**Background**

Technicians who install and repair optical fibre lines need to find breaks, bad splices and losses from one end of a cable. They work at street cabinets, in cable rooms and on ladders. They need a handheld optical time domain reflectometer that runs from its own battery. It should also give steady light, measure optical power and send visible red light to show a fault.

**Goals**

- Measure at 1310 and 1550 nm, with at least 30 dB of dynamic range and an event dead zone under 2 m.
- Show traces on a colour touch screen of at least 5 inches. Keys must also work with gloves, at 1.5 to 2.5 N.
- Work for 8 hours on a charge at 20 °C.
- Lean back on a bench by itself, 30 to 50° from upright, and stay put when a finger presses the top of the screen with 10 N.
- Stand upright while charging.
- Let the user clean the test port's inner end face without opening the case, and change the battery with only a screwdriver.
- Have optical port covers that can't be lost and that open with 2 to 8 N.

**Constraints**

- Volume is 4,000 a year. This is a middle-priced professional tool, so cost matters, but less than reliability. Processes and suppliers are open.
- At most 250 mm wide, 180 mm high and 80 mm deep, and 1.5 kg with battery.
- Use from −10 to +50 °C, in dust and splashing rain with the covers shut.
- Survive a 1 m fall. Laid face down on a flat surface, screen and keys stay at least 3 mm clear of it.
- Three optical ports for FC plugs to IEC 61754-13, with a place for a fourth.
- RJ45 network, USB type A and type B sockets, and a 12 V inlet for a 5.5 × 2.1 mm barrel plug.
- Carried on 20 mm strap webbing.

The designer's answer:

**What a day in the field asks for**

The electronics take about 4 W, so 8 hours need 32 Wh. Two 18650 cells hold about 19 Wh and would last under 5 hours. I take four, as a 7.4 V, 5.2 Ah pack: 7.4 × 5.2 = 38.5 Wh, or 9.6 hours. The pack measures 132 × 37 × 19 mm and is the largest bought part after the screen.

**Screen and keys fill the front, so the battery goes behind**

A 5.6 inch screen module is 126.5 × 100 mm, and the keypad beside it is 51 mm wide. Keys under the screen would raise the height from 160 to about 211 mm, over the limit of 180. A battery upright beside the keys, with two 2 mm walls, would widen 227 mm to 268, over the limit of 250. So the pack lies across the back, and the layers must be thin.

From the front face they run: wall to 2.5 mm, foam to 3.5, screen to 11, steel chassis to 12, main board from 16 to 17.6, acquisition board from 24.6 to 26.2. The battery bay's floor starts at 32 and the case ends at 58.

The chassis is 1 mm galvanised steel. It presses the screen on its foam, carries the main, socket and acquisition boards on clinched standoffs and earths them.

**Ports that can be wiped and renewed**

A fixed FC adapter hides the inner ferrule 7.4 mm down a hole. Instead, a brass bush holds the ferrule, and a union ring draws the adapter onto the bush. With the ring undone, the ferrule's face stands 0.1 mm above the bush and can be wiped. The bush's flatted M8 shank passes through the case wall to a nut inside, so a pull on the cord goes into the wall and not into a board. A scratched ferrule costs one bush and one splice.

The four port places sit at 26.4 mm pitch on a deck 11.5 mm below the top of the case. Their covers then end at 156.8 mm, under the bumpers' 159.9. On the full-height top they would stand at 168 and take the first blow.

Loose screw caps get lost, so each cover is hinged and opens 145° onto the sloping back edge. Two spring fingers on its seat catch 0.5 mm deep in its skirt. The sockets have soft TPU flaps with a plug that grips the seat.

**Fibre that must not bend tightly**

Ordinary single-mode fibre is specified for bending at 30 mm radius. One round drum of that radius leaves no straight stretch for a 40 mm splice sleeve. Two half drums with centres 40 mm apart do, and five sleeves lie side by side below them. The tray is 112 × 87 mm, with a clear lid so that the coils can be checked.

**A quiet receiver**

Ten nanoseconds are one metre of fibre, there and back, so a 2 m dead zone is a 20 ns event. Lasers, avalanche photodiode and receiver therefore have their own board, away from the main board's regulators. A soldered nickel silver shield covers the receiver, and the photodiode's leads run only 3 mm before they turn down into the board.

**Keys for gloves**

One silicone mat forms all 17 keys and seals their openings against a rib of the shell. Twelve keys travel 1.3 mm and close gold combs with carbon pills. Enter and the four arrows work tact switches, because the arrows share one ring and each must close alone. The webs are 0.45 mm thick, and 0.4 mm under the long key and the arrow ring.

**Case, bumpers and prop**

Two PC-ABS shells meet in a tongue and groove. A 1.5 mm sponge cord is squeezed there to 1 mm, and a membrane evens out the pressure. The case sheds 4 W from about 0.09 m²; at 10 W/m²K that is 4 to 5 K on average, so it needs no fan or slots at work. While it also charges, at 14 W from the inlet, the charger's losses come on top and have to be worked out.

Soft bumpers could be moulded onto the shell, but a worn one would then scrap the shell. I make two separate TPU bumpers, each held by two step screws. They stand 6 mm in front of the face and carry the strap bars between lobes 22 mm apart.

The stand swings out 65° and leans the case back about 40°. The case's weight presses its heels onto stops, so the spring pawls only keep it from folding. With the centre of gravity near mid-case, a 10 N push at the top of the screen tips with 10 × 50 = 500 N·mm about the foot. The weight resists with 12.8 × 67 = 860 N·mm.

**The battery's own compartment**

The bay is closed to the electronics. A foam frame, squeezed from 3 to 1.9 mm, seals the door. That takes an even pull, hence six captive screws and not a quick latch. A nook beside the pack gives fingers room at its plug.

**Making 4,000 a year**

- Shells, covers, seats, stand, door, tray, can clamp, light pipes, badge and bumpers are injection moulded. Walls are mostly 1 to 3 mm, and thicker in the bumpers; most have draft, and pins form the hinge holes.
- The key mat is compression moulded over its pills.
- The chassis is laser-cut and folded, which needs no press tool; its bends have a 1 mm inside radius.
- Foam, title strip and tray lid are die-cut, so each has one thickness.
- Bushes, adapters and rings are turned from brass and nickel-plated; adapters and rings have thread reliefs.
- The shield is stamped.
- The four FR4 boards are etched, placed and reflowed.

Screen, battery pack, lasers, photodiodes, fused fibre parts, sockets, the stand's sole, pins, inserts and screws are bought.

**Order of assembly**

Inserts go into the front shell first, then covers on their seats, then the ports. Light pipes, key mat and key board follow, then gasket, screen and chassis. The main and socket boards each slide 3 mm to push their sockets into the wall. Tray and acquisition board come next; the fibres are spliced and coiled, and the lid goes on. The battery socket's lead is plugged in while the rear shell lies beside the case. Then the case is closed, and battery, door, stand, bumpers and labels finish it.

**Check against the brief**

- Size: met, 227 × 160 × 70 mm over bumpers and strap lobes, of 250 × 180 × 80.
- Mass: met, 1.3 kg of 1.5.
- Wavelengths: met, with one laser for each. Dynamic range and dead zone: to be tested.
- Steady light, power measurement and red light: not shown yet. The meter and the red laser have their own ports, but steady light must come from the two pulsed lasers. Their steady current and output, the meter's accuracy and the laser class, also of the 10 mW red laser, have to be worked out and tested.
- Screen: met, 5.6 inches.
- Key force: small keys are estimated at 1.8 to 2.4 N, to be tested, also with gloves. The long key and the arrows are estimated at 2.5 to 3 N, so I expect them to miss; their webs are already as thin as the mould allows. Enter and the arrows also sink only about 0.5 mm. The mat needs a softer silicone, with thicker webs under the small keys to hold them above 1.5 N, and enter and the arrows all need lighter tact switches; all the key forces have to be worked out again.
- Running time: met by calculation with a new pack, 9.6 hours at 20 °C against 8. Worn to 80% of its capacity, the pack gives only 7.7. The 4 W is an estimate, to be measured at the pack; it must come down to 3.8 W, or the pack be renewed sooner. The running time will be shorter in the cold.
- Leaning: met, about 40°. Steadiness at 10 N: by calculation it doesn't tip. Sliding is to be tested: 7.7 N sideways on 19.2 N of load needs a friction coefficient of 0.4. Hard plastic often grips less than that on a smooth bench, so the stand's foot has a rubber sole 1.5 mm thick.
- Upright charging: met, with the inlet on top and the centre of gravity over the bumpers' flats, which are 36 mm deep. The network and USB type B sockets are underneath, so it can't stand upright with those cables in.
- Cleaning the end face: met.
- Battery change: met, but slow. The stand must be opened and six screws undone.
- Port covers: missed for the soft dust caps. The hinged covers stay on, but the dust caps under them are loose and can be lost. Each must be tied to its hinged cover by a short strap, which has to fold away when the cover shuts. From the cover's rear wall it must reach about 20 mm to let the dust cap off, but the gap between them is only 5 mm when the cover is shut. The strap's length, its fixings and a fold that keeps clear of the cover's rim have to be worked out and tried. About 4.5 N at the lip is an estimate, to be tested.
- −10 to +50 °C, dust and splashes: to be tested. The sockets rely on their flaps.
- 1 m fall: to be tested, with the pull on the strap lobes.
- Face down: met, keys 4.5 mm clear, with 3 asked for.
- Ports, sockets and strap: met, with the third port place left empty.
- Cost: not costed. Parts, tools and assembly have to be priced at 4,000 a year before release.

To the buyer: the model that follows doesn't yet have the new key mat and switches or the dust caps' straps. Both hold up its release, since each answers a need in your brief.

design.py (build123d, millimetres) builds the pieces and their assembly, and ends with product, the parts list, where each made piece names the folder of its shop programs. Its other words: bodies: what moves as one, the first standing still; joins: how the copies of a body hold; joints: a tree, each at 0 in the pose drawn; after: joints that move first; holds_by: the pair that keeps a setting, or hand, or load; lifted: off the floor for this move; stops: copies that meet at the end of a range; followers: pushed along until they touch; cables: drawn only; order: each copy with the way it comes from, and how far; show: about six seconds of the product at work; comes_out: pulls right out; limbs: a latch, tab or flap that bends as part of its piece; yearly: how many are made in a year; spec: the ratings, loads, sizes and flows of such a product; tools: tool points with their payload. Part 1 of 2:

FILE: design.py
"""Handheld optical time domain reflectometer. x to the right, y from the front face to the back, z up."""
from functools import cache
from math import asin, atan, cos, degrees, radians, sin, sqrt, tan

from build123d import *


# Case
HALF_W, BOTTOM, TOP, DECK = 98, 9, 151, 139.5  # at the seam; the optical ports stand on the deck
MID = (BOTTOM + TOP) / 2
SEAM, DEPTH = 47, 58
WALL, RIM, DRAFT, RIB_DRAFT = 2.5, 3.2, 1, 0.5
CORNER_R, EDGE_R = 4, 2.5
TOWER_X, LEDGE_X, LEDGE_H, STEP_X, STEP_RUN = -87.5, -85, 2.8, 24, 2.5
BROW_Z, BROW_R = 130, 36  # above this line the front curves back
GROOVE_W, GROOVE_D, TONGUE_W, TONGUE_H, CORD_D = 1.3, 2.1, 1, 1.1, 1.5  # the sponge cord is squeezed by a third
SLOPE_Y = 48  # behind this the deck falls away, so that the caps lie back
BOSS_D, INSERT_D, INSERT_L, M3_CLEAR, SCREW_L, SHORT_L = 7.5, 4, 5, 3.4, 8, 6
CASE_SCREWS, CASE_BOSS_Y, TUBE_D, TUBE_BORE = [(-88, 19), (88, 19), (-88, 129), (88, 141)], 22, 9.4, 6.4
BREATHER_AT, BREATHER_D, MEMBRANE = (0, 110), 2, (10, 0.2)  # evens out the pressure in the sealed case

# Front panel; places are (x, z)
WINDOW_AT, WINDOW, BEZEL_W, BEZEL_D = (-22, 72.3), (114, 86), 4.5, 1.5
TITLE_AT, TITLE, FILM = (-30.3, 129.2), (106, 7.4, 2.3), 0.5
BADGE_AT, BADGE, BADGE_T = (56.7, 139.6), (30, 9, 2), 1.5
LEGEND_AT, LEGEND = (70.5, 120.9), (34.4, 4.4)
SOFT_X, PAD_X, SOFT_PITCH = 47.2, 70.8, 15.9
MENU_AT, MENU = (SOFT_X, 115.5), (7.6, 6.6)
SOFT_AT, SOFT = [(SOFT_X, 101.6 - i * SOFT_PITCH) for i in range(5)], (7.6, 8.4)
PAIRS_AT, SETUP_AT, BAR, PAIR_GAP = [(PAD_X, 110.3), (PAD_X, 61.1)], (PAD_X, 47), (24.8, 8.4), 2.8
RING_AT, RING_R, ENTER_R, ENTER_GAP, ARROW_R, SPOKE_W = (PAD_X, 85.5), 14.4, 7.2, 1, 11.3, 2.2
POWER_AT, POWER_R, GUARD_R, GUARD_H = (74.5, 27.5), 6, 8.2, 0.8
LAMPS, LAMP = [(58.4 + 8 * i, 126) for i in range(4)] + [(61.2, 31.4), (61.2, 25.2)], (4.6, 2.6)
KEY_PROUD, KEY_PLAY, CHANNEL_D = 1.5, 0.25, 0.8
BUTTONS = {  # x, z, width, height
    "menu": (*MENU_AT, *MENU), **{f"F{i}": (*at, *SOFT) for i, at in enumerate(SOFT_AT, 1)}, "setup": (*SETUP_AT, *BAR), "power": (*POWER_AT, 2 * POWER_R, 2 * POWER_R),
    **{name: (x + side * (BAR[0] + PAIR_GAP) / 4, z, (BAR[0] - PAIR_GAP) / 2, BAR[1]) for (x, z), pair in zip(PAIRS_AT, (("real", "auto"), ("A/B", "escape"))) for side, name in zip((-1, 1), pair)}}
CONTACTS = {name: key[:2] for name, key in BUTTONS.items()}  # a carbon pill under each
SWITCHES = {name: (PAD_X + i * ARROW_R, RING_AT[1] + k * ARROW_R)  # enter and the arrow ring work five tact switches
            for name, i, k in (("enter", 0, 0), ("up", 0, 1), ("down", 0, -1), ("left", -1, 0), ("right", 1, 0))}

# Keypad, from the front inward
MAT_X, MAT_Z, MAT_MID, MAT_R, MAT_T, KEY_BOARD_TOP = (39.2, 90.5), (17.5, 122.5), Vector(65, 0, 70), 19, 2, 130
SHOULDER_Y, HOLLOW_Y, KEY_BOARD_Y, KEY_TRAVEL, PILL_D, PILL_T = 2.8, 3.3, 7, 1.3, 4, 0.5
WEB_T, WIDE_WEB_T, WEB_SPREAD = 0.45, 0.4, 1.2  # in silicone of 40 Shore A; the long key and the arrow ring have the thinner web
SWITCH_H, SWITCH_GAP = 1.5, 0.25
KEY_SCREWS = [(43.8, 46), (43.8, 93.7), (54, 23), (56.5, 70.5), (55.5, 117.5), *[(85.5, z) for z in (38.5, 70.5, 99.5, 117.5)]]
KEY_BOSS_D, RIB_T, MAT_SQUEEZE, AIR_WAY, AIR_HOLE_AT, AIR_HOLE_D = 4.6, 1.3, 0.4, (2.4, 84, 0.3), (PAD_X + 8, RING_AT[1] + 8), 1
PIPE, PIPE_POCKET, PIPE_FOOT = (6.4, 4.2), (3.4, 2, 1.3), KEY_BOARD_Y - 0.2

# Screen, chassis and boards
SCREEN_AT, SCREEN, SCREEN_Y = (-24.3, 73.5), (126.5, 100, 7.5), 3.5
GASKET, GASKET_HOLE = (122.2, 96, 1.5), (116, 88)  # it presses 1.5 outside the touch panel's active area
CHASSIS_Y, CHASSIS_T, CHASSIS_HALF, CHASSIS_TOP, FLANGE_Z, FLANGE_H, EAR_W = SCREEN_Y + SCREEN[2], 1, 88, 122, (27, 116), 8, 10
CHASSIS_SCREWS = [(-75, 18.5), (32, 18.5), (-57.7, 128.5), (58.7, 134.5)]
BOARD_T, BOARD_HALF, BOARD_GAP, STANDOFF_D, STANDOFF_L, SPACER_L, SPACER_THREAD = 1.6, 82, 4, 4.2, 5, 7, 5.5
MAIN_Z, SOCKET_X, SOCKET_Z, BOARD_SLIDE = (BOTTOM + BOARD_GAP, 117.5), (32, BOARD_HALF), (121, TOP - BOARD_GAP), 3  # each board slides its sockets into the wall
MAIN_Y = CHASSIS_Y + STANDOFF_L
MAIN_TOP = MAIN_Y + BOARD_T
CABLE_SLOTS = [((10, 25), (36, 3.5)), ((68, 27), (16, 3.5))]  # for the screen's and the keypad's flat cables
SCREEN_PLUG, TOUCH_PLUG, KEYPAD_PLUG, KEY_PLUG, LINK_PLUG = (16, 34), (-3, 34), (68, 36), (68, 39), (48, 36)
BATTERY_PLUG, INLET_PLUG, SOCKET_PLUG, METER_PLUG, RED_PLUG = (-74, 25), (52, 100), (62, 128), (33, 126), (69, 126)
SOCKETS, SOCKET_PLAY = [(14.5, 7, 14), (9, 11, 14.4), (16, 13.5, 21.3), (12, 11, 16)], 0.25  # USB-A (over its flared rim) and the supply on top, RJ45 and USB-B below
SOCKET_LEGS = [[(-6.6, 10.3, 2.3), (6.6, 10.3, 2.3)], [(0, 7.7, 1.6), (0, 13.7, 1.6), (4.7, 10.7, 1.6)],  # across, in from the mouth, diameter
               [(-5.7, 10.9, 3.3), (5.7, 10.9, 3.3), (-7.7, 14, 1.6), (7.7, 14, 1.6)], [(-6, 10.3, 2.3), (6, 10.3, 2.3)]]
MAIN_SCREWS, SOCKET_SCREWS, TRAY_SCREWS = [(-44.7, 19), (48, 19)], [(58.7, 142.5), (37, 126)], [(-60, 76), (-20, 94), (-20, 58)]
CLAMP_X, CAN_MID, CAN_PITCH, CAN_D, CAN_L, CAN_BOOT, CAN_LEAD, LEAD_PITCH = 35, 90.5, 9, 6, 12, 9, 3, 1.27
GROOVES = [(CLAMP_X, CAN_MID + (i - 1.5) * CAN_PITCH) for i in range(4)]
CANS = {"APD": GROOVES[0], "Laser 1550": GROOVES[2], "Laser 1310": GROOVES[3]}
SPACERS = [(CLAMP_X, CAN_MID - 2.5 * CAN_PITCH), (CLAMP_X, CAN_MID + 2.5 * CAN_PITCH), (77, 112.5), (77, 45)]
STANDOFFS = MAIN_SCREWS + SOCKET_SCREWS + TRAY_SCREWS + SPACERS
ACQ_X, ACQ_Z, ACQ_Y = (26, 92), (30, 132), MAIN_TOP + SPACER_L
ACQ_TOP = ACQ_Y + BOARD_T
SHIELD_AT, SHIELD, SHIELD_T, SHIELD_GAP, VENT_D = (55, CANS["APD"][1]), (26, 24, 4), 0.3, 4, 2

# Fibre tray: spare turns go round two half drums, splices lie in rows below them, and the fused tubes above
TRAY_X, TRAY_Z, TRAY_R, TRAY_Y, TRAY_T, TRAY_H, FOOT_T = (-93, 19), (32.5, 119.5), 34, 21.5, 1.5, 8.5, 2
DRUM_X, DRUM_Z, DRUM_R, DRUM_H, LID_T, LID_SCREWS = (-57, -17), 81, 30, 4, 1, [(-76, 81), (-2, 70), (-50, 100)]
FUSED_D, FUSED_L, FUSED_Z, CRADLE = 2.4, 25, (116.5, 113), (17, 1, 3)
SPLICE_L, SPLICE_MID, SPLICE_PITCH, HOLDER, HOLDER_FLOOR = 40, 43.2, 3.3, (17, 17.6, 3.4), 0.6
ROW_X, TRAY_FLOOR, SPLICE_Z = sum(DRUM_X) / 2, TRAY_Y + TRAY_T, [SPLICE_MID + i * SPLICE_PITCH for i in range(-2, 3)]
FIBRE_Y = TRAY_FLOOR + FUSED_D / 2

# Ports; their heights count from the floor of the recess that takes the seat
PORT_X, PORT_Y, FITTED = [-70.9 + 26.4 * i for i in range(4)], 25.5, (0, 1, 3)  # power meter, fault locator, spare, reflectometer
FLAP_X, FLAP_Y, SUNK = (46.2, 71.2, -57.8, -32.8), 23.5, 0.5
SEAT_W, SEAT_T, SEAT_H, SEAT_WALL, HINGE_PLAY = 21, 1.5, 2.8, 1.3, 0.25
CAP_W, CAP_LOW, CAP_TOP, CAP_WALL, CAP_SKIRT, CAP_R, CAP_OPEN = 24, 0.9, 18.2, 1.8, 1.3, 2, 145
CAP_AXIS, CAP_LUG_R, CAP_KNUCKLE, CAP_PIN = (15.5, 5.5), 2.8, 10, (2, 20)  # the hinge at the rear
FINGER_TIP, FINGER_L, FINGER_GAP, BARB_H, BARB_L, BARB_HOLD = -8.2, 12.7, 1, 0.7, 3, 55  # a spring finger on each side of the seat holds the cap shut
WELL_W, FRAME_W, FRAME_H, PLUG_TIGHT = 17, 19.2, 2.5, 0.5
FLAP_W, FLAP_FRONT, FLAP_LOW, FLAP_TOP, FLAP_WALL, FLAP_OPEN, NOTCH, PLUG_LOW = 22, -12.3, 0.9, 5.4, 1.5, 183, (11.6, 1.5, 2), 0.2
FLAP_AXIS, FLAP_LUG_R, FLAP_KNUCKLE, FLAP_PIN, FLAP_EYE = (13.4, 3.4), 1.9, 7, (1.5, 14), 1.25
FC_D, FC_BORE, FC_DEEP, FC_KEY, FC_KEY_DEEP, FC_FACE, FC_TOP, FERRULE_D = 8, 6.2, 4, 2.18, 3, 7.4, 12.5, 2.5  # FC receptacle to IEC 61754-13, M8 x 0.75
BODY_D, BODY_TOP, PITCH, RELIEF_W, RELIEF_D = 14, 5, 0.75, 1.3, 0.5  # the bush, onto which the ring draws the adapter
SHANK_D, SHANK_END, SHANK_THREAD, SHANK_FLAT, FLAT_TOP, PORT_WALL = 8, -7.5, -1, 3.4, 0.2, 2.5  # a nut on its shank clamps the seat and the case's wall
O_RING, SEAL_D, SEAL_H, CUP_D, CUP_Z, STUB_D, STUB_END = (8, 1.5), 11.8, 1.15, 6, 0.6, 4.5, -15
RIM_D, RIM_TOP, SPIGOT_END, SLEEVE_D, SLEEVE_Z, DETECTOR = 13, 6.2, 4, 4, (1.5, 11.5), (4.7, 3.5)
NUT_D, NUT_LOW, NUT_TOP, LOW_NUT_TOP, NUT_LIP, NUT_CHAMFER, DUST_D, DOME_TOP = 17, 1.8, 8.3, 7.1, 10.4, 0.4, 9.4, 16.2

# Bumpers
BOW_R, BOW_X, BAND_W, BEAD_R, COVE_H, PROUD, BUMPER_R = 740, 108, 15.7, 6.3, 3.5, 6, 17
PANEL_SUNK, PANEL_T, GRIP_PITCH, GRIP_COUNT, GRIP_H = 0.8, 3, 4, 22, 1
LOBE_X, LOBE_Z, LOBE_R, LOBE_T = 105, 64, 8.5, 7.5
STRAP_X, STRAP_GAP, STRAP_BAR, STRAP_HOLE, STRAP_LIP = 108.3, 22, (4, 33), 3.6, 3.2  # for 20 mm webbing; a lip closes behind each bar
STRAP_Y, STRAP_AT = (DEPTH - STRAP_BAR[1]) / 2, [(STRAP_X, MID + k * LOBE_Z) for k in (-1, 1)]
SIDE_Z, SIDE_X, STEP_HEAD, STEP = 48, 102.5, 8, (4.5, 1.7)  # the side screws, whose shoulders seat on the bosses

# Back
BATTERY_X, BATTERY_Z, BATTERY, BAY, BAY_WALL = 8, 42.5, (132, 37, 19), (150, 38.5, 21), 2
NOOK_W, NOOK_DEEP, PACK_SOCKET = 16.5, 14, (6, 10, 10)  # beside the pack there is room for its plug, a finger and a thumb
LOOP_X, LOOP_Y, LOOP_Z, LOOP_R = -82, 32.5, 72, 6  # the slack of the socket's lead, which is plugged in while the rear shell lies beside the case
PAD, PAD_ROOM, PAD_FRAME, PAD_BARS, PAD_BAR_W = (155, 43.5, 3), 1.9, 4.5, (-30, 46), 10  # a frame of foam seals the door, and its two bars hold the battery
DOOR, DOOR_T, DOOR_RIB, DOOR_BOSS = (160, 60, 3), 3, (30, 2, 4.5), (6.6, 2.5)  # the bosses are so high that each captive screw comes free by itself
DOOR_SCREWS, CAPTIVE_L, WAIST, RETAINER = [(i * 62, BATTERY_Z + k * 26) for i in (-1, 0, 1) for k in (-1, 1)], 10, (2.1, 6), (4.6, 0.5, 2)
LEDGE_Y, HEAD_Y = DEPTH - DOOR_T, DEPTH + DOOR_BOSS[1]
BAY_Y, NOOK_Y, NOOK_AT = LEDGE_Y - BAY[2], LEDGE_Y - NOOK_DEEP, ((NOOK_W - BAY[0]) / 2, BATTERY_Z)
STAND_AXIS, STAND_X, STAND_LOW, STAND_BAR, STAND_T = (DEPTH + 3.1, 100), (71.5, 85), 23.5, 6, 5.5
SOLE = (140, 5, 1.5)  # a rubber strip under the stand's bar, so that no hard edge touches the bench
STAND_OPEN, STAND_PIN, STAND_LUG, HEEL, HEEL_GAP, POCKET_DEEP, LAND = 65, (2.5, 24), 5, 16, 0.35, 13.5, (7, 1, 13)
PAWL_T, PAWL_ROOT, SLIT_W, BUMP_AT, BUMP_R, BUMP_H, CHEEK_H = 1.7, 2.5, 1.2, (-1.4, 14.5), 1.2, 0.85, 1  # a bump on a spring pawl clicks in, folded and open
LEG_SIDES = [(side, x, way) for side in (-1, 1) for x, way in zip(STAND_X, (-1, 1))]  # a pawl and a lug stand at each

ADD, CUT, KEEP = Mode.ADD, Mode.SUBTRACT, Mode.INTERSECT
UP, DOWN = (Align.CENTER, Align.CENTER, Align.MIN), (Align.CENTER, Align.CENTER, Align.MAX)
FROM_BEHIND = Plane.XY.rotated((180, 0, 0))  # sketches (x, z) for a flat piece whose top faces the back


def behind(at, y):
    """Puts a piece at (x, z) and depth y, with its own z pointing to the back."""
    return Location((at[0], y, at[1]), (-90, 0, 0))


def sideways(x, y, z, side=1):
    return Location((side * x, y, z), (0, side * 90, 0))


def level(z, y):
    """Height of the recess floor at depth y in the top or bottom wall that is z high at the seam."""
    way = 1 if z > MID else -1
    return round(z - way * ((SEAM - y) * tan(radians(DRAFT)) + SUNK), 1)


PORTS = [Pos(x, PORT_Y, level(DECK, PORT_Y)) for x in PORT_X]
FLAPS = [Pos(x, FLAP_Y, level(TOP, FLAP_Y)) for x in FLAP_X[:2]] + [Location((x, FLAP_Y, level(BOTTOM, FLAP_Y)), (0, 180, 0)) for x in FLAP_X[2:]]
OPENED = Pos(0, *STAND_AXIS) * Rot(STAND_OPEN, 0, 0)
MOUTHS = [at * Pos(0, MAIN_TOP - FLAP_Y) for at in FLAPS]
SIDE_SCREWS = [(side, MID + k * SIDE_Z) for side in (-1, 1) for k in (-1, 1)]
BADGE_TILT = asin((BADGE_AT[1] - BROW_Z) / BROW_R)
BADGE_SEAT = Plane((BADGE_AT[0], BROW_R * (1 - cos(BADGE_TILT)), BADGE_AT[1]), (1, 0, 0), (0, -cos(BADGE_TILT), sin(BADGE_TILT))).offset(-1)


def prism(sketch, y0, y1, taper=0, mode=ADD):
    """Extrudes a front view (x, z) from depth y0 to y1, narrowing by the taper."""
    root = Plane((0, y0, 0), z_dir=(0, y1 - y0, 0))
    with BuildPart() as p:
        extrude(Plane.XZ.offset(-y0) * sketch, abs(y1 - y0), root.z_dir)
    solids = [s.draft(s.faces().filter_by(Axis.Y, reverse=True), root, taper) if taper else s for s in p.solids()]
    add(solids, mode=mode)


def shapes(places, w, h=None, r=0):
    """A front view of circles of diameter w, or of rectangles w x h with corners r."""
    with BuildSketch() as s:
        with Locations(places):
            Circle(w / 2) if h is None else SlotOverall(w, h) if 2 * r >= h else RectangleRounded(w, h, r) if r else Rectangle(w, h)
    return s.sketch


def panel(xs, zs, r):
    return shapes([(sum(xs) / 2, sum(zs) / 2)], xs[1] - xs[0], zs[1] - zs[0], r)


def insert_bosses(places, root, tip, floor):
    """Each seats a heat-set insert, and is cored out below it."""
    prism(shapes(places, BOSS_D + 2 * (tip - root) * tan(radians(RIB_DRAFT))), root, tip, RIB_DRAFT)
    prism(shapes(places, INSERT_D), tip, tip - INSERT_L - 1, mode=CUT)
    prism(shapes(places, INSERT_D - 0.2), tip, floor, RIB_DRAFT, CUT)


@cache
def outline(inset=0):
    """The case at the seam, seen from the front."""
    with BuildSketch() as s:
        Polygon((-HALF_W, BOTTOM), (HALF_W, BOTTOM), (HALF_W, TOP), (STEP_X + STEP_RUN, TOP), (STEP_X, DECK), (TOWER_X + 0.5, DECK), (TOWER_X, TOP), (-HALF_W, TOP), align=None)
        fillet([v for v in s.vertices() if abs(v.Y - DECK) > 1], CORNER_R)
        fillet([v for v in s.vertices() if abs(v.Y - DECK) < 0.1], 0.5)
        if inset:
            offset(amount=-inset)
    return s.sketch


def seam_band(width):
    with BuildSketch() as s:
        add(outline((RIM - width) / 2))
        add(outline((RIM + width) / 2), mode=CUT)
    return s.sketch


@cache
def front_form(inside=False):
    """The solid outside of the front shell, or the room in it."""
    wall = WALL * inside
    with BuildPart() as p:
        prism(outline(RIM * inside), SEAM, -1, RIB_DRAFT if inside else DRAFT)
        with BuildSketch(Plane.YZ):
            with BuildLine():
                brow = CenterArc((BROW_R, BROW_Z), BROW_R - wall, 90, 90)
                Polyline(brow @ 1, (wall, 0), (DEPTH, 0), (DEPTH, (brow @ 0).Y), brow @ 0)
            make_face()
        extrude(amount=HALF_W + 1, both=True, mode=KEEP)
        if not inside:
            fillet([e for e in p.edges() if e.bounding_box().max.Y < SEAM - 1 and not (e.length > HALF_W and abs(e.center().Z - BROW_Z) < 0.1)], EDGE_R)
    return p.part


@cache
def rear_form(inside=False):
    """The solid outside of the rear shell, or the room in it."""
    wall = WALL * inside
    with BuildPart() as p:
        prism(outline(RIM * inside), SEAM, DEPTH - wall, DRAFT)
        if not inside:
            fillet(p.edges().group_by(Axis.Y)[-1], EDGE_R)
        with BuildSketch(Plane.XZ.offset(-SEAM)):
            left, right, z = TOWER_X + 1.5 - wall, STEP_X - 1 + wall, DECK + SLOPE_Y - SEAM - 1.5 * wall
            Polygon((left, z), (right, z), (right + 1, z + 30), (left - 1, z + 30), align=None)
        extrude(amount=30, dir=(0, 1, -1), mode=CUT)
    return p.part


@cache
def key_outlines(grow=0):
    with BuildSketch() as s:
        add(shapes(PAIRS_AT, *BAR, BAR[1] / 2))
        add(shapes(PAIRS_AT, PAIR_GAP, BAR[1] + 1), mode=CUT)
        fillet([v for v in s.vertices() if abs(v.X - PAD_X) < PAIR_GAP], 1.2)
        add([shapes([MENU_AT], *MENU, 1.2), shapes(SOFT_AT, *SOFT, 1.2), shapes([SETUP_AT], *BAR, BAR[1] / 2), shapes([RING_AT], 2 * RING_R), shapes([POWER_AT], 2 * POWER_R)])
    with BuildSketch() as grown:
        add([Face(f.outer_wire().offset_2d(grow)) if grow else f for f in s.faces()])
    return grown.sketch


def keypad_outline(top, inset=0):
    with BuildSketch() as s:
        add(panel(MAT_X, (MAT_Z[0], top), 0))
        corners = s.vertices().sort_by(Axis((0, 0, 0), (1, -1, 0)))
        fillet(corners[:-1], 3)
        fillet(s.vertices().sort_by(Axis((0, 0, 0), (1, -1, 0)))[-1], MAT_R)
        if inset:
            offset(amount=-inset)
    return s.sketch


def seat_outline(width, axis, lug_r, pin, play=0):
    """A seat from above: a square with a tongue for the hinge lugs."""
    with BuildSketch() as s:
        RectangleRounded(width + 2 * play, width + 2 * play, 1)
        RectangleRounded(pin[1] + 1.2 + 2 * play, axis[0] + lug_r + 4 * play, 0.3, align=(Align.CENTER, Align.MIN))
    return s.sketch


def shank_hole(play=0.1):
    with BuildSketch() as s:
        Circle(SHANK_D / 2 + play)
        with Locations((0, -SHANK_FLAT - play)):
            Rectangle(SHANK_D, SHANK_D, align=(Align.CENTER, Align.MAX), mode=CUT)
    return s.sketch

@cache
def make_front_shell():
    with BuildPart() as p:
        add(front_form())
        prism(panel((TOWER_X - 3, LEDGE_X), (DECK - 2, DECK + LEDGE_H), 1.2), SEAM, 5, RIB_DRAFT)
        add(front_form(True), mode=CUT)
        prism(seam_band(GROOVE_W), SEAM, SEAM - GROOVE_D, mode=CUT)
        # Inside: bosses, the rib that seals the key mat, and stops round the screen
        insert_bosses(CASE_SCREWS[:3], WALL, CASE_BOSS_Y, WALL)
        insert_bosses(CASE_SCREWS[3:], WALL + 1.2, CASE_BOSS_Y, 2 * WALL)
        insert_bosses(CHASSIS_SCREWS, WALL - 0.5, CHASSIS_Y, WALL + 0.5)
        prism(shapes(KEY_SCREWS, KEY_BOSS_D), WALL, KEY_BOARD_Y, RIB_DRAFT)
        prism(shapes(KEY_SCREWS, 1.8), KEY_BOARD_Y, 1.4, mode=CUT)
        prism(keypad_outline(MAT_Z[1]) - keypad_outline(MAT_Z[1], RIB_T), WALL, KEY_BOARD_Y - MAT_T + MAT_SQUEEZE, RIB_DRAFT)
        (x, z), dx, dz = SCREEN_AT, (SCREEN[0] + RIB_T) / 2 + 0.25, (SCREEN[1] + RIB_T) / 2 + 0.25
        prism(shapes([(x, z - dz), (x, z + dz)], 90, RIB_T) + shapes([(x - dx, z)], RIB_T, 90), WALL, KEY_BOARD_Y, RIB_DRAFT)
        # Face: bevelled window, channels to the soft keys, guard round the power key, openings and label recesses
        prism(shapes([WINDOW_AT], WINDOW[0] + 2 * BEZEL_W, WINDOW[1] + 2 * BEZEL_W), 0, BEZEL_D, 90 - degrees(asin(BEZEL_D / sqrt(BEZEL_D**2 + BEZEL_W**2))), CUT)
        prism(shapes([WINDOW_AT], *WINDOW), 0, WALL, mode=CUT)
        left, right = WINDOW_AT[0] + WINDOW[0] / 2 - 2, SOFT_X + SOFT[0] / 2 + 1.2
        channels = shapes([((left + right) / 2, z) for x, z in SOFT_AT], right - left, SOFT[1] + 2.4) + shapes([MENU_AT], MENU[0] + 2.4, MENU[1] + 2.4)
        prism(channels + panel((left, SOFT_X), (MENU_AT[1] - MENU[1] / 2 - 1.2, MENU_AT[1]), 0), 0, CHANNEL_D, 45, CUT)
        prism(shapes([POWER_AT], 2 * GUARD_R), 0, -GUARD_H, 45)
        prism(key_outlines(KEY_PLAY), -GUARD_H, WALL, mode=CUT)
        prism(shapes(LAMPS, LAMP[0] + 0.2, LAMP[1] + 0.2, 2), 0, WALL, mode=CUT)
        prism(shapes(LAMPS, LAMP[0] + 1.2, LAMP[1] + 1.2, 2), 0, 0.6, 45, CUT)
        prism(shapes([LEGEND_AT], *LEGEND, 3), 0, 0.5, mode=CUT)
        prism(shapes([TITLE_AT], TITLE[0] + 0.5, TITLE[1] + 0.5, TITLE[2]), 0, FILM + 0.1, mode=CUT)
        with BuildSketch(BADGE_SEAT):
            RectangleRounded(BADGE[0] + 0.8, BADGE[1] + 0.6, BADGE[2])
        extrude(amount=3, dir=(0, -1, 0), mode=CUT)
        # Top and bottom: recesses for the seats, and in their floors a close hole for each bush and socket
        for places, seat in ((PORTS, seat_outline(SEAT_W, CAP_AXIS, CAP_LUG_R, CAP_PIN, 0.1)), (FLAPS, seat_outline(FRAME_W, FLAP_AXIS, FLAP_LUG_R, FLAP_PIN, 0.1))):
            with BuildSketch(*map(Plane, places)):
                add(seat)
            extrude(amount=1.5, mode=CUT)
        with BuildSketch(*[Plane(PORTS[i]) for i in FITTED]):
            add(shank_hole())
        extrude(amount=-RIM, mode=CUT)
        for at, (w, h, length) in zip(MOUTHS, SOCKETS):
            with Locations(at * Pos(0, h / 2)):
                Box(w + 2 * SOCKET_PLAY, h + 2 * SOCKET_PLAY, RIM, align=DOWN, mode=CUT)
        # Ends: bosses for the bumpers' screws
        with Locations([sideways(SIDE_X, DEPTH / 2, z, side) for side, z in SIDE_SCREWS]):
            Cone(BOSS_D / 2 + 0.2, BOSS_D / 2, SIDE_X - HALF_W + 1, align=DOWN)
            Cylinder(INSERT_D / 2, 6.6, align=DOWN, mode=CUT)
    return p.part


def lug(axis, r, floor):
    """Side view of a hinge lug that stands on a floor, with draft."""
    with BuildSketch() as s:
        with BuildLine():
            arc = CenterArc(axis, r, 2, 176)
            Polyline(arc @ 1, (axis[0] - r - 0.1, floor), (axis[0] + r + 0.1, floor), arc @ 0)
        make_face()
    return s.sketch


def heel_pockets(wall=0):
    """The stand's heels swing into these. A land on each sloping floor stops the middle of the heel, and leaves its pawls free."""
    inner, outer = STAND_X
    with BuildPart() as p:
        places = [(side * (inner + outer) / 2, STAND_AXIS[1] + HEEL / 2) for side in (-1, 1)]
        prism(shapes(places, outer - inner + 2 * (HEEL_GAP + wall), HEEL + 4 + 2 * wall), DEPTH - wall, DEPTH - POCKET_DEEP - wall, RIB_DRAFT)
        split(bisect_by=Plane(OPENED * behind((0, 0), -STAND_T / 2 - LAND[1] - wall)))
        if not wall:
            with Locations([OPENED * Pos(x, -STAND_T / 2, HEEL + 3) for x, z in places]):
                Box(*LAND, align=(Align.CENTER, Align.MAX, Align.MAX), mode=CUT)
    return p.part


def battery_bay(wall=0):
    """Its left end is a shallower nook, whose step stops the pack."""
    with BuildPart() as p:
        prism(shapes([(0, BATTERY_Z)], BAY[0] + 2 * wall, BAY[1] + 2 * wall, 2 + wall), LEDGE_Y - wall, BAY_Y - wall, DRAFT)
        prism(panel((-HALF_W, NOOK_AT[0] + NOOK_W / 2 - wall), (0, MID), 0), BAY_Y - wall, NOOK_Y - wall, DRAFT, CUT)
    return p.part


@cache
def make_rear_shell():
    with BuildPart() as p:
        add(rear_form())
        add(rear_form(True), mode=CUT)
        prism(seam_band(TONGUE_W), SEAM, SEAM - TONGUE_H)
        prism(shapes([BREATHER_AT], BREATHER_D), DEPTH, DEPTH - WALL, mode=CUT)
        # Battery bay, with a ledge for the door, a step for its foam and a hole for the pack's socket
        bay, under = [(0, BATTERY_Z)], LEDGE_Y - BAY_WALL
        prism(shapes(bay, DOOR[0] + 4, DOOR[1] + 4, 4), DEPTH - WALL, under)
        prism(shapes(bay, PAD[0] + 4, PAD[1] + 4, 4), under, under - PAD_ROOM)
        add(battery_bay(BAY_WALL))
        prism(shapes(DOOR_SCREWS, BOSS_D + 0.1) + shapes(DOOR_SCREWS, 4, 11), under, LEDGE_Y - INSERT_L - 2.5, RIB_DRAFT)
        prism(shapes(DOOR_SCREWS, INSERT_D), LEDGE_Y, LEDGE_Y - INSERT_L - 1, mode=CUT)
        add(battery_bay(), mode=CUT)
        prism(shapes(bay, PAD[0] + 0.5, PAD[1] + 0.5, 2), LEDGE_Y, LEDGE_Y - PAD_ROOM, mode=CUT)
        prism(shapes(bay, DOOR[0] + 0.6, DOOR[1] + 0.6, DOOR[2]), DEPTH, LEDGE_Y, RIB_DRAFT, CUT)
        prism(shapes([NOOK_AT], PACK_SOCKET[0] + 0.3, PACK_SOCKET[1] + 0.3, 0.5), NOOK_Y, NOOK_Y - BAY_WALL, mode=CUT)
        # Tubes for the case screws
        prism(shapes(CASE_SCREWS, TUBE_D + 0.6), DEPTH - WALL, CASE_BOSS_Y, RIB_DRAFT)
        prism(shapes(CASE_SCREWS, TUBE_BORE + 0.6), DEPTH, CASE_BOSS_Y + WALL, RIB_DRAFT, CUT)
        prism(shapes(CASE_SCREWS, M3_CLEAR), CASE_BOSS_Y, DEPTH, mode=CUT)
        # Pockets and lugs for the stand; its bumps rest behind the cheeks when it is folded, and in the V grooves when it is open
        add(heel_pockets(WALL))
        add(heel_pockets(), mode=CUT)
        bump = (OPENED * Pos(0, *BUMP_AT)).position
        with BuildSketch(mode=Mode.PRIVATE) as grooves:
            with Locations([(side * leg, bump.Z) for side, leg, way in LEG_SIDES]):
                RegularPolygon(BUMP_R + 0.15, 4)
        prism(grooves.sketch, DEPTH, bump.Y - BUMP_R, RIB_DRAFT, CUT)
        for side, leg, way in LEG_SIDES:
            x = side * (leg + way * (HEEL_GAP + STAND_LUG / 2))
            prism(shapes([(x, STAND_AXIS[1] + BUMP_AT[1])], STAND_LUG, STAND_LUG), DEPTH, DEPTH + CHEEK_H)
            prism(shapes([(x, STAND_AXIS[1])], STAND_LUG, 7), DEPTH, STAND_AXIS[0] + 2.8, DRAFT)
            fillet(p.edges(Select.LAST).filter_by(Axis.X).group_by(Axis.Y)[-1], 2.8)
            with Locations(sideways(x, *STAND_AXIS)):
                Cylinder(STAND_PIN[0] / 2, STAND_LUG, mode=CUT)
    return p.part


def bowed(x):
    """Front view of all that lies inside the bumper's bow where this passes through x."""
    return shapes([(BOW_X - BOW_R, MID)], 2 * (BOW_R - BOW_X + x))


@cache
def make_bumper(side=1):
    ridge = BOW_R - BEAD_R
    turn = (MID - BUMPER_R) / ridge
    top = Plane((BOW_X - BOW_R + ridge * cos(turn), 0, MID + ridge * sin(turn)), (0, 1, 0), (cos(turn), 0, sin(turn)))
    case = section(front_form() + rear_form(), Plane.YZ.offset(HALF_W / 2))
    with BuildPart() as p:
        # A bead with a cove runs right round the end of the case
        with BuildLine() as path:
            at = lambda y, up: top.from_local_coords((y, up))
            bow = ThreePointArc((BOW_X - BEAD_R, -PROUD, MID), (BOW_X - BOW_R + ridge * cos(turn / 2), -PROUD, MID + ridge * sin(turn / 2)), at(-PROUD, 0))
            corner = TangentArc(bow @ 1, at(BUMPER_R - PROUD, BUMPER_R), tangent=bow % 1)
            Line(corner @ 1, at(DEPTH / 2, BUMPER_R))
        with BuildSketch(Plane.XY.offset(MID)):
            with BuildLine():
                bead = CenterArc((BOW_X - BEAD_R, BEAD_R - PROUD), BEAD_R, 0, -128)
                cove = TangentArc(bead @ 1, (BOW_X - BAND_W, COVE_H - PROUD), tangent=bead % 1)
                Polyline(cove @ 1, (BOW_X - BAND_W, 11.5 - PROUD), (BOW_X - 2, 11.5 - PROUD), (BOW_X, 9 - PROUD), bead @ 0)
            make_face()
        sweep(path=path.line)
        mirror(about=Plane.XZ.offset(-DEPTH / 2))
        mirror(about=Plane.XY.offset(MID))
        # The side panel with its grip ribs, and two pairs of lobes for the strap bars
        with BuildPart():
            prism(bowed(BOW_X - PANEL_SUNK) - bowed(BOW_X - BAND_W + 2), 0, DEPTH)
            with BuildSketch(Plane.YZ):
                with Locations((DEPTH / 2, MID)):
                    RectangleRounded(DEPTH - 4, TOP - BOTTOM + 2, BUMPER_R - 8)
            extrude(amount=BOW_X, mode=KEEP)
        with Locations([behind((BOW_X - BOW_R + sqrt((BOW_R - PANEL_SUNK) ** 2 - z * z), MID + z), DEPTH / 2) for z in ((i - (GRIP_COUNT - 1) / 2) * GRIP_PITCH for i in range(GRIP_COUNT))]):
            add(make_grip())
        with Locations([behind((LOBE_X, MID + k * LOBE_Z), DEPTH / 2 + j * (STRAP_GAP + LOBE_T) / 2) for k in (-1, 1) for j in (-1, 1)]):
            add(make_lobe())
        prism(shapes(STRAP_AT, STRAP_HOLE), STRAP_Y, STRAP_Y + STRAP_BAR[1], mode=CUT)
        prism(shapes(STRAP_AT, STRAP_LIP), DEPTH / 2, DEPTH, mode=CUT)
        # The pocket that cups the case
        with BuildPart(mode=CUT):
            extrude(Pos(BOW_X - BAND_W - 6 - HALF_W / 2) * case, amount=25, dir=(1, 0, 0))
            prism(bowed(BOW_X - PANEL_SUNK - PANEL_T), -1, DEPTH + 1, mode=KEEP)
        with Locations([sideways(SIDE_X, DEPTH / 2, MID + k * SIDE_Z) for k in (-1, 1)]):
            Cylinder(BOSS_D / 2 + 0.4, 2, align=DOWN, mode=CUT)
            Cylinder(BOSS_D / 2 + 0.4, 2, align=UP)
            with Locations((0, 0, 2)):
                Cylinder(STEP_HEAD / 2 + 0.3, 5, align=UP, mode=CUT)
            Cylinder(STEP[0] / 2 + 0.1, 5, mode=CUT)
        if side < 0:
            mirror(about=Plane.YZ, mode=Mode.REPLACE)
    return p.part


def make_grip():
    with BuildPart() as p:
        Box(2 * (GRIP_H + PANEL_SUNK), 2.2, DEPTH - 16)
        chamfer(p.faces().sort_by(Axis.X)[-1].edges(), 0.8)
    return p.part


def make_lobe():
    with BuildPart() as p:
        Cylinder(LOBE_R, LOBE_T)
        fillet(p.edges().filter_by(GeomType.CIRCLE), 2)
    return p.part


def hinge_lugs(axis, r, knuckle, pin):
    """Two lugs with the knuckle's room between them, and the hole for the pin."""
    with BuildPart() as p:
        extrude(Plane.YZ.offset(knuckle / 2 + HINGE_PLAY) * lug(axis, r - 0.1, 0), (pin[1] - knuckle) / 2, (1, 0, 0))
        draft(p.faces().filter_by(Axis.X), Plane.XY.offset(axis[1]), DRAFT)
        mirror(about=Plane.YZ)
    add(p.part)
    with Locations(sideways(0, *axis)):
        Cylinder(pin[0] / 2, pin[1] + 2, mode=CUT)


def barbs(play=0):
    """Front view of the two barbs: a lead-in of 45 degrees above, the steeper holding flank below."""
    with BuildSketch() as s:
        with GridLocations(SEAT_W + 2 * play, 0, 2, 1):
            with Locations((0, SEAT_H - BARB_H)):
                Polygon((BARB_H, 0), (0, BARB_H), (-BARB_H, 0), (0, -BARB_H / tan(radians(BARB_HOLD))), align=None)
    return s.sketch


def make_port_seat():
    inner = SEAT_W / 2 - SEAT_WALL
    with BuildPart() as p:
        extrude(seat_outline(SEAT_W, CAP_AXIS, CAP_LUG_R, CAP_PIN), SEAT_T)
        with BuildSketch(Plane.XY.offset(SEAT_T)):
            RectangleRounded(SEAT_W, SEAT_W, 1)
            RectangleRounded(SEAT_W - 2 * SEAT_WALL, SEAT_W - 2 * SEAT_WALL, 1, mode=CUT)
        extrude(amount=SEAT_H - SEAT_T)
        Cylinder(SEAL_D / 2, SEAT_T, align=UP, mode=CUT)
        hinge_lugs(CAP_AXIS, CAP_LUG_R, CAP_KNUCKLE, CAP_PIN)
        with BuildSketch():  # slots set a length of each side wall free as a finger
            add([panel((inner - FINGER_GAP, inner), (FINGER_TIP - FINGER_GAP, FINGER_TIP + FINGER_L), 0), panel((inner, SEAT_W), (FINGER_TIP - FINGER_GAP, FINGER_TIP), 0)])
            mirror(about=Plane.YZ)
        extrude(amount=SEAT_H, mode=CUT)
        with Locations([(side * SEAT_W / 2, FINGER_TIP + FINGER_L / 2) for side in (-1, 1)]):
            Box(2 * SEAT_WALL, FINGER_L, SUNK, align=UP, mode=CUT)  # it stands clear of the case
        prism(barbs(), FINGER_TIP, FINGER_TIP + BARB_L)
    return p.part


def make_port_cap():
    with BuildPart() as p:
        with BuildSketch(Plane.XY.offset(CAP_LOW)):
            RectangleRounded(CAP_W, CAP_W, CAP_R + 0.3)
        extrude(amount=CAP_TOP - CAP_LOW, taper=RIB_DRAFT)
        fillet(p.edges().group_by(Axis.Z)[-1], CAP_R)
        with BuildSketch(Plane.XY.offset(CAP_LOW)):
            RectangleRounded(CAP_W - 2 * CAP_WALL - 0.4, CAP_W - 2 * CAP_WALL - 0.4, 1)
        extrude(amount=CAP_TOP - CAP_WALL - CAP_LOW, taper=RIB_DRAFT, mode=CUT)
        with BuildSketch(Plane.XY.offset(CAP_LOW)):  # the rebate that lands on the seat, open to the rear
            with Locations((0, CAP_SKIRT - CAP_W / 2)):
                RectangleRounded(CAP_W - 2 * CAP_SKIRT, CAP_W + 2, 1, align=(Align.CENTER, Align.MIN))
        extrude(amount=SEAT_H - CAP_LOW, mode=CUT)
        prism(barbs(0.05), FINGER_TIP - 0.5, CAP_W, mode=CUT)
        with BuildSketch(Plane.YZ):  # the knuckle, on a shelf between two gussets
            add([lug(CAP_AXIS, CAP_LUG_R - 0.4, SEAT_H), panel((CAP_W / 2 - 1, CAP_AXIS[0]), (SEAT_H, SEAT_H + CAP_SKIRT), 0)])
        extrude(amount=CAP_KNUCKLE / 2, both=True)
        with BuildSketch(*[Plane.YZ.offset(side * (CAP_KNUCKLE - CAP_SKIRT) / 2) for side in (-1, 1)]):
            Polygon((CAP_W / 2 - 1, SEAT_H), (CAP_AXIS[0], SEAT_H), (CAP_AXIS[0], CAP_AXIS[1] + 2), (CAP_W / 2 - 1, CAP_AXIS[1] + 6), align=None)
        extrude(amount=CAP_SKIRT / 2, both=True)
        with Locations(sideways(0, *CAP_AXIS)):
            Cylinder(CAP_PIN[0] / 2 + 0.1, CAP_KNUCKLE, mode=CUT)
    return p.part


def make_flap_seat():
    with BuildPart() as p:
        extrude(seat_outline(FRAME_W, FLAP_AXIS, FLAP_LUG_R, FLAP_PIN), 1)
        with BuildSketch():
            RectangleRounded(FRAME_W, FRAME_W, 1)
        extrude(amount=FRAME_H)
        with BuildSketch():
            RectangleRounded(WELL_W, WELL_W, 1)
        extrude(amount=FRAME_H, mode=CUT)
        hinge_lugs(FLAP_AXIS, FLAP_LUG_R, FLAP_KNUCKLE, FLAP_PIN)
    return p.part

def make_flap():
    roof = FLAP_TOP - FLAP_WALL
    with BuildPart() as p:
        with BuildSketch(Plane.XY.offset(FLAP_LOW)):
            add(panel((-FLAP_W / 2, FLAP_W / 2), (FLAP_FRONT, FLAP_W / 2), 2.2))
        extrude(amount=FLAP_TOP - FLAP_LOW, taper=2)
        fillet(p.edges().group_by(Axis.Z)[-1], 1.6)
        with BuildSketch(Plane.XY.offset(FLAP_LOW)):  # the skirt goes round three sides of the seat
            add(panel((-FRAME_W / 2 - 0.2, FRAME_W / 2 + 0.2), (-FRAME_W / 2 - 0.2, FLAP_W), 1))
        extrude(amount=FRAME_H - FLAP_LOW, mode=CUT)
        with BuildSketch(Plane.XY.offset(FRAME_H)):  # the hollow plug, a little larger than the well
            RectangleRounded(WELL_W + PLUG_TIGHT, WELL_W + PLUG_TIGHT, 1 + PLUG_TIGHT / 2)
        extrude(amount=PLUG_LOW - FRAME_H, taper=10)
        with BuildSketch(Plane.XY.offset(PLUG_LOW)):
            RectangleRounded(WELL_W - 3.6, WELL_W - 3.6, 0.6)
        extrude(amount=roof - PLUG_LOW, taper=DRAFT, mode=CUT)
        with BuildSketch(Plane.XZ.offset(-FLAP_FRONT)):  # the nail notch
            with Locations((0, FLAP_LOW)):
                RectangleRounded(NOTCH[0], 2 * NOTCH[2], 1)
        extrude(amount=-NOTCH[1], mode=CUT)
        with BuildSketch(Plane.YZ):  # the knuckle, tight on its pin
            with Locations(FLAP_AXIS):
                Circle(FLAP_LUG_R)
                Rectangle(FLAP_AXIS[0] - FRAME_W / 2, FLAP_LUG_R, align=(Align.MAX, Align.MIN))
                Rectangle(FLAP_AXIS[0] - FRAME_W / 2, FLAP_AXIS[1] - FRAME_H, align=(Align.MAX, Align.MAX))
                Circle(FLAP_EYE / 2, mode=CUT)
        extrude(amount=FLAP_KNUCKLE / 2, both=True)
    return p.part


def turned(*points):
    """Revolves a half section of (diameter, z) points."""
    with BuildSketch(Plane.XZ) as s:
        Polygon(*[(d / 2, z) for d, z in points], align=None)
    revolve(s.sketch, Axis.Z)


def make_port_bush():
    c = NUT_CHAMFER
    with BuildPart() as p:
        turned((STUB_D, SHANK_END), (SHANK_D - 2 * c, SHANK_END), (SHANK_D, SHANK_END + c), (SHANK_D, SEAL_H), (SEAL_D - 0.2, SEAL_H), (SEAL_D - 0.2, SEAT_T),
               (BODY_D - 2 * c, SEAT_T), (BODY_D, SEAT_T + c), (BODY_D, BODY_TOP - c), (BODY_D - 2 * c, BODY_TOP), (CUP_D, BODY_TOP), (CUP_D, CUP_Z), (STUB_D, CUP_Z))
        with Locations((0, -SHANK_FLAT, FLAT_TOP)):
            Box(SHANK_D, SHANK_D, FLAT_TOP - SHANK_END, align=(Align.CENTER, Align.MAX, Align.MAX), mode=CUT)
    return p.part


def make_adapter():
    neck = FC_D - 2 * RELIEF_D
    with BuildPart() as p:
        turned((SLEEVE_D, SPIGOT_END), (CUP_D - 0.05, SPIGOT_END), (CUP_D - 0.05, BODY_TOP), (RIM_D, BODY_TOP), (RIM_D, RIM_TOP), (neck, RIM_TOP), (neck, RIM_TOP + RELIEF_W), (FC_D, RIM_TOP + RELIEF_W),
               (FC_D, FC_TOP - RELIEF_D), (neck, FC_TOP), (FC_BORE, FC_TOP), (FC_BORE, FC_TOP - FC_DEEP), (SLEEVE_D, FC_TOP - FC_DEEP))
        with Locations((0, -FC_D / 2, FC_TOP)):
            Box(FC_KEY, 3, FC_KEY_DEEP, align=DOWN, mode=CUT)
    return p.part


def make_ring(top=NUT_TOP):
    # A union nut: undone, it frees the adapter and bares the ferrule. Knurled outside and M14 x 0.75 inside, both drawn plain
    c, relief = NUT_CHAMFER, RIM_TOP - RELIEF_W
    with BuildPart() as p:
        turned((BODY_D, NUT_LOW), (NUT_D - 2 * c, NUT_LOW), (NUT_D, NUT_LOW + c), (NUT_D, top - c), (NUT_D - 2 * c, top),
               (NUT_LIP, top), (NUT_LIP, RIM_TOP), (BODY_D + 0.2, RIM_TOP), (BODY_D + 0.2, relief), (BODY_D, relief))
    return p.part


@cache
def make_key_mat():
    base = KEY_BOARD_Y - MAT_T
    lean = degrees(asin(WEB_SPREAD / sqrt(WEB_SPREAD**2 + (base - SHOULDER_Y) ** 2)))
    small, wide = (key_outlines(WEB_SPREAD - t / cos(radians(lean))).faces().sort_by(SortBy.AREA) for t in (WEB_T, WIDE_WEB_T))
    hollow = Sketch() + small[:-2] + wide[-2:]
    with BuildPart() as p:
        prism(key_outlines(), SHOULDER_Y, -KEY_PROUD)
        prism(shapes([RING_AT], 2 * (ENTER_R + ENTER_GAP)) - shapes([RING_AT], 2 * ENTER_R), SHOULDER_Y, -KEY_PROUD, mode=CUT)
        fillet(p.edges().group_by(Axis.Y)[0], 0.5)
        with BuildSketch(Plane.XZ.offset(KEY_PROUD)):  # paired grooves part the four arrows
            with Locations(RING_AT):
                with PolarLocations(ARROW_R, 4, 45):
                    with GridLocations(1, SPOKE_W, 1, 2):
                        Rectangle(RING_R - ENTER_R, 0.6)
        extrude(amount=-0.6, mode=CUT)
        prism(key_outlines(WEB_SPREAD), base, SHOULDER_Y, lean)
        prism(keypad_outline(MAT_Z[1]), base, KEY_BOARD_Y)
        prism(hollow, KEY_BOARD_Y, base, mode=CUT)
        prism(hollow, base, HOLLOW_Y, lean, CUT)
        prism(Sketch() + [shapes([(x, z)], w + 1.2, h + 1.2, 0.5) for x, z, w, h in BUTTONS.values()], KEY_BOARD_Y, base + 0.5, mode=CUT)
        prism(shapes([*CONTACTS.values()], PILL_D), HOLLOW_Y, KEY_BOARD_Y - KEY_TRAVEL - PILL_T)
        prism(shapes([*SWITCHES.values()], PILL_D), HOLLOW_Y, KEY_BOARD_Y - SWITCH_H - SWITCH_GAP)
        # Air ways join the keys' hollows; the holes are tight on the bosses and light pipes
        air = shapes([(x, WINDOW_AT[1]) for x in (SOFT_X, PAD_X)], *AIR_WAY[:2]) + shapes([((SOFT_X + PAD_X) / 2, RING_AT[1])], PAD_X - SOFT_X, AIR_WAY[0])
        prism(air, KEY_BOARD_Y, KEY_BOARD_Y - AIR_WAY[2], mode=CUT)
        prism(shapes(KEY_SCREWS, KEY_BOSS_D - MAT_SQUEEZE) + shapes(LAMPS[4:], PIPE[0] - MAT_SQUEEZE, PIPE[1] - MAT_SQUEEZE, 0.6), base, KEY_BOARD_Y, mode=CUT)
        with Locations(-MAT_MID):  # its origin is its middle, toward which it shrinks
            add(p.part, mode=Mode.REPLACE)
    return p.part


def make_light_pipe():
    with BuildPart() as p:
        prism(shapes([(0, 0)], *PIPE, 0.8), PIPE_FOOT, WALL, DRAFT)
        prism(shapes([(0, 0)], *LAMP, 2), WALL, 0, DRAFT)
        fillet(p.edges().group_by(Axis.Y)[0], 0.4)
        prism(shapes([(0, 0)], *PIPE_POCKET[:2], 0.3), PIPE_FOOT, PIPE_FOOT - PIPE_POCKET[2], DRAFT, CUT)
    return p.part


def make_badge():
    with BuildPart() as p:
        extrude(shapes([(0, 0)], *BADGE), BADGE_T)
        fillet(p.edges().group_by(Axis.Z)[-1], 1)
    return p.part


def make_title_strip():
    with BuildPart() as p:
        extrude(shapes([(0, 0)], *TITLE), FILM)
    return p.part


def make_gasket():
    with BuildPart() as p:
        extrude(shapes([WINDOW_AT], *GASKET[:2], 1) - shapes([WINDOW_AT], *GASKET_HOLE, 0.5), GASKET[2])
    return p.part


def make_battery_pad():
    x, z = PAD[0] / 2 - PAD_FRAME, PAD[1] / 2 - PAD_FRAME
    ends = [-x, *[bar + k * PAD_BAR_W / 2 for bar in PAD_BARS for k in (-1, 1)], x]
    with BuildPart() as p:
        extrude(shapes([(0, 0)], *PAD[:2], 2) - [panel(xs, (-z, z), 2) for xs in zip(ends[::2], ends[1::2])], PAD[2])
    return p.part


def chassis_blank(reach):
    """The chassis in the flat; its two flanges reach so far from the middle. It lifts out past the optical ports."""
    x, z = CHASSIS_SCREWS[2]
    with BuildSketch() as s:
        add([panel((-BOARD_HALF, BOARD_HALF), (MAIN_Z[0], CHASSIS_TOP), 0), panel(SOCKET_X, SOCKET_Z, 0), panel((x - EAR_W / 2, x + EAR_W / 2), (MID, z + EAR_W / 2), 0)])
        fillet(s.vertices(), 2)
        add(panel((-reach, reach), FLANGE_Z, 0))
        for at, (w, h) in CABLE_SLOTS:  # wider than the board's, so that no cable touches the steel
            add(shapes([at], w + 3, h + 3, h), mode=CUT)
        add([shapes(CHASSIS_SCREWS, M3_CLEAR + 0.2), shapes(STANDOFFS, STANDOFF_D)], mode=CUT)
    return s.sketch


def folded_edge(x, t, height, length):
    """A flange that rises at the outside x, bent at a radius of one thickness; it lies along y."""
    with BuildPart() as p:
        with BuildSketch(Plane.XZ):
            with BuildLine():
                FilletPolyline((x - 3 * t, t / 2), (x - t / 2, t / 2), (x - t / 2, height), radius=1.5 * t)
                offset(amount=t / 2, side=Side.BOTH, kind=Kind.INTERSECTION)
            make_face()
            with Locations((x - 2 * t, 0)):
                Rectangle(3 * t, height, align=(Align.MIN, Align.MIN), mode=KEEP)
        extrude(amount=length / 2, both=True)
    return p.part


def make_chassis():
    with BuildPart() as p:
        extrude(FROM_BEHIND * chassis_blank(CHASSIS_HALF - 2 * CHASSIS_T), CHASSIS_T, (0, 0, 1))
        with Locations((0, -sum(FLANGE_Z) / 2)):
            with PolarLocations(0, 2):
                add(folded_edge(CHASSIS_HALF, CHASSIS_T, FLANGE_H, FLANGE_Z[1] - FLANGE_Z[0]))
    return p.part


def make_shield():
    (w, h, high), bend = SHIELD, 2 * SHIELD_T
    with BuildPart() as p:
        extrude(shapes([(0, 0)], w - 2 * bend, h - 4 * bend) + shapes([(0, 0)], w - 4 * bend, h - 2 * bend), SHIELD_T)
        for turn, a, b in ((0, w, h), (90, h, w)):
            with PolarLocations(0, 2, turn):
                add(folded_edge(a / 2, SHIELD_T, high, b - 4 * bend))
        with PolarLocations(w / 2, 2):  # the strip's carrier runs through these gaps, and the APD's leads enter by one
            Box(2 * bend, SHIELD_GAP, 2 * high, mode=CUT)
        Hole(VENT_D / 2)
    return p.part


def make_key_board():
    with BuildPart() as p:
        extrude(keypad_outline(KEY_BOARD_TOP) - shapes(KEY_SCREWS, 2.6) - shapes([AIR_HOLE_AT], AIR_HOLE_D), BOARD_T)
    return p.part


def leg_holes(*sockets):
    legs = [((MOUTHS[i] * Pos(across, 0, -back)).position, d) for i in sockets for across, back, d in SOCKET_LEGS[i]]
    return [shapes([(at.X, at.Z)], d) for at, d in legs]


def make_main_board():
    holes = [shapes(MAIN_SCREWS + TRAY_SCREWS + SPACERS, M3_CLEAR), *[shapes([at], *size, 2) for at, size in CABLE_SLOTS], *leg_holes(2, 3)]
    with BuildPart() as p:
        extrude(FROM_BEHIND * (panel((-BOARD_HALF, BOARD_HALF), MAIN_Z, 2) - holes), BOARD_T, (0, 0, 1))
    return p.part


def make_socket_board():
    with BuildPart() as p:
        extrude(FROM_BEHIND * (panel(SOCKET_X, SOCKET_Z, 2) - shapes(SOCKET_SCREWS, M3_CLEAR) - leg_holes(0, 1)), BOARD_T, (0, 0, 1))
    return p.part


def make_acquisition_board():
    with BuildPart() as p:
        extrude(FROM_BEHIND * (panel(ACQ_X, ACQ_Z, 2) - shapes(SPACERS, M3_CLEAR)), BOARD_T, (0, 0, 1))
    return p.part


def make_tray():
    floor, rim, drums = TRAY_FLOOR, TRAY_Y + TRAY_H, [(x, DRUM_Z) for x in DRUM_X]
    with BuildPart() as p:
        prism(panel(TRAY_X, TRAY_Z, TRAY_R), TRAY_Y, rim, DRAFT)
        prism(panel((TRAY_X[0] + TRAY_T, TRAY_X[1] - TRAY_T), (TRAY_Z[0] + TRAY_T, TRAY_Z[1] - TRAY_T), TRAY_R - TRAY_T), rim, floor, DRAFT, CUT)
        prism(panel((0, CLAMP_X), (GROOVES[0][1] - 2, TRAY_Z[1]), 0), rim, floor + DRUM_H, mode=CUT)  # the cans' fibres come in here, over the drum
        prism(panel((PORT_X[3] - 2, PORT_X[3] + 4), (DRUM_Z, TRAY_Z[1]), 0), rim, floor, DRAFT, CUT)  # and the port's goes out here
        prism(shapes(drums, 2 * DRUM_R) - shapes(drums, 2 * (DRUM_R - RIB_T)) - panel(DRUM_X, TRAY_Z, 0), floor, floor + DRUM_H, DRAFT)
        prism(shapes([(ROW_X, z - (FUSED_D + CRADLE[1] + 0.1) / 2) for z in FUSED_Z], *CRADLE[:2]), floor, floor + CRADLE[2])
        prism(shapes(LID_SCREWS, KEY_BOSS_D + 0.2), floor, rim, DRAFT)
        prism(shapes(LID_SCREWS, 1.8), rim, floor, mode=CUT)
        prism(shapes(TRAY_SCREWS, TUBE_D), TRAY_Y, MAIN_TOP, DRAFT)
        prism(shapes(TRAY_SCREWS, TUBE_BORE + 0.2), floor, MAIN_TOP + FOOT_T, DRAFT, CUT)
        prism(shapes(TRAY_SCREWS, M3_CLEAR + 0.2), MAIN_TOP, floor, mode=CUT)
    return p.part


def make_tray_lid():
    with BuildPart() as p:
        extrude(panel(TRAY_X, TRAY_Z, TRAY_R) - shapes(LID_SCREWS, 2.6), LID_T)
    return p.part


def make_can_clamp():
    back = ACQ_TOP + CAN_D + 1.6
    with BuildPart() as p:
        prism(shapes([(CLAMP_X, CAN_MID)], 8, 5 * CAN_PITCH + 8, 3), ACQ_TOP, ACQ_TOP + FOOT_T)
        prism(shapes([(CLAMP_X, CAN_MID)], 8, 4 * CAN_PITCH + 2), ACQ_TOP + FOOT_T, back, 3)
        for x, z in GROOVES:
            with BuildSketch(Plane.YZ.offset(x)):
                with Locations(Location((ACQ_TOP + CAN_D / 2, z), -90)):
                    add(lug((0, 0), CAN_D / 2 + 0.1, -CAN_D / 2))
            extrude(amount=5, both=True, mode=CUT)
        prism(shapes(SPACERS[:2], M3_CLEAR + 0.2), ACQ_TOP, back, mode=CUT)
    return p.part
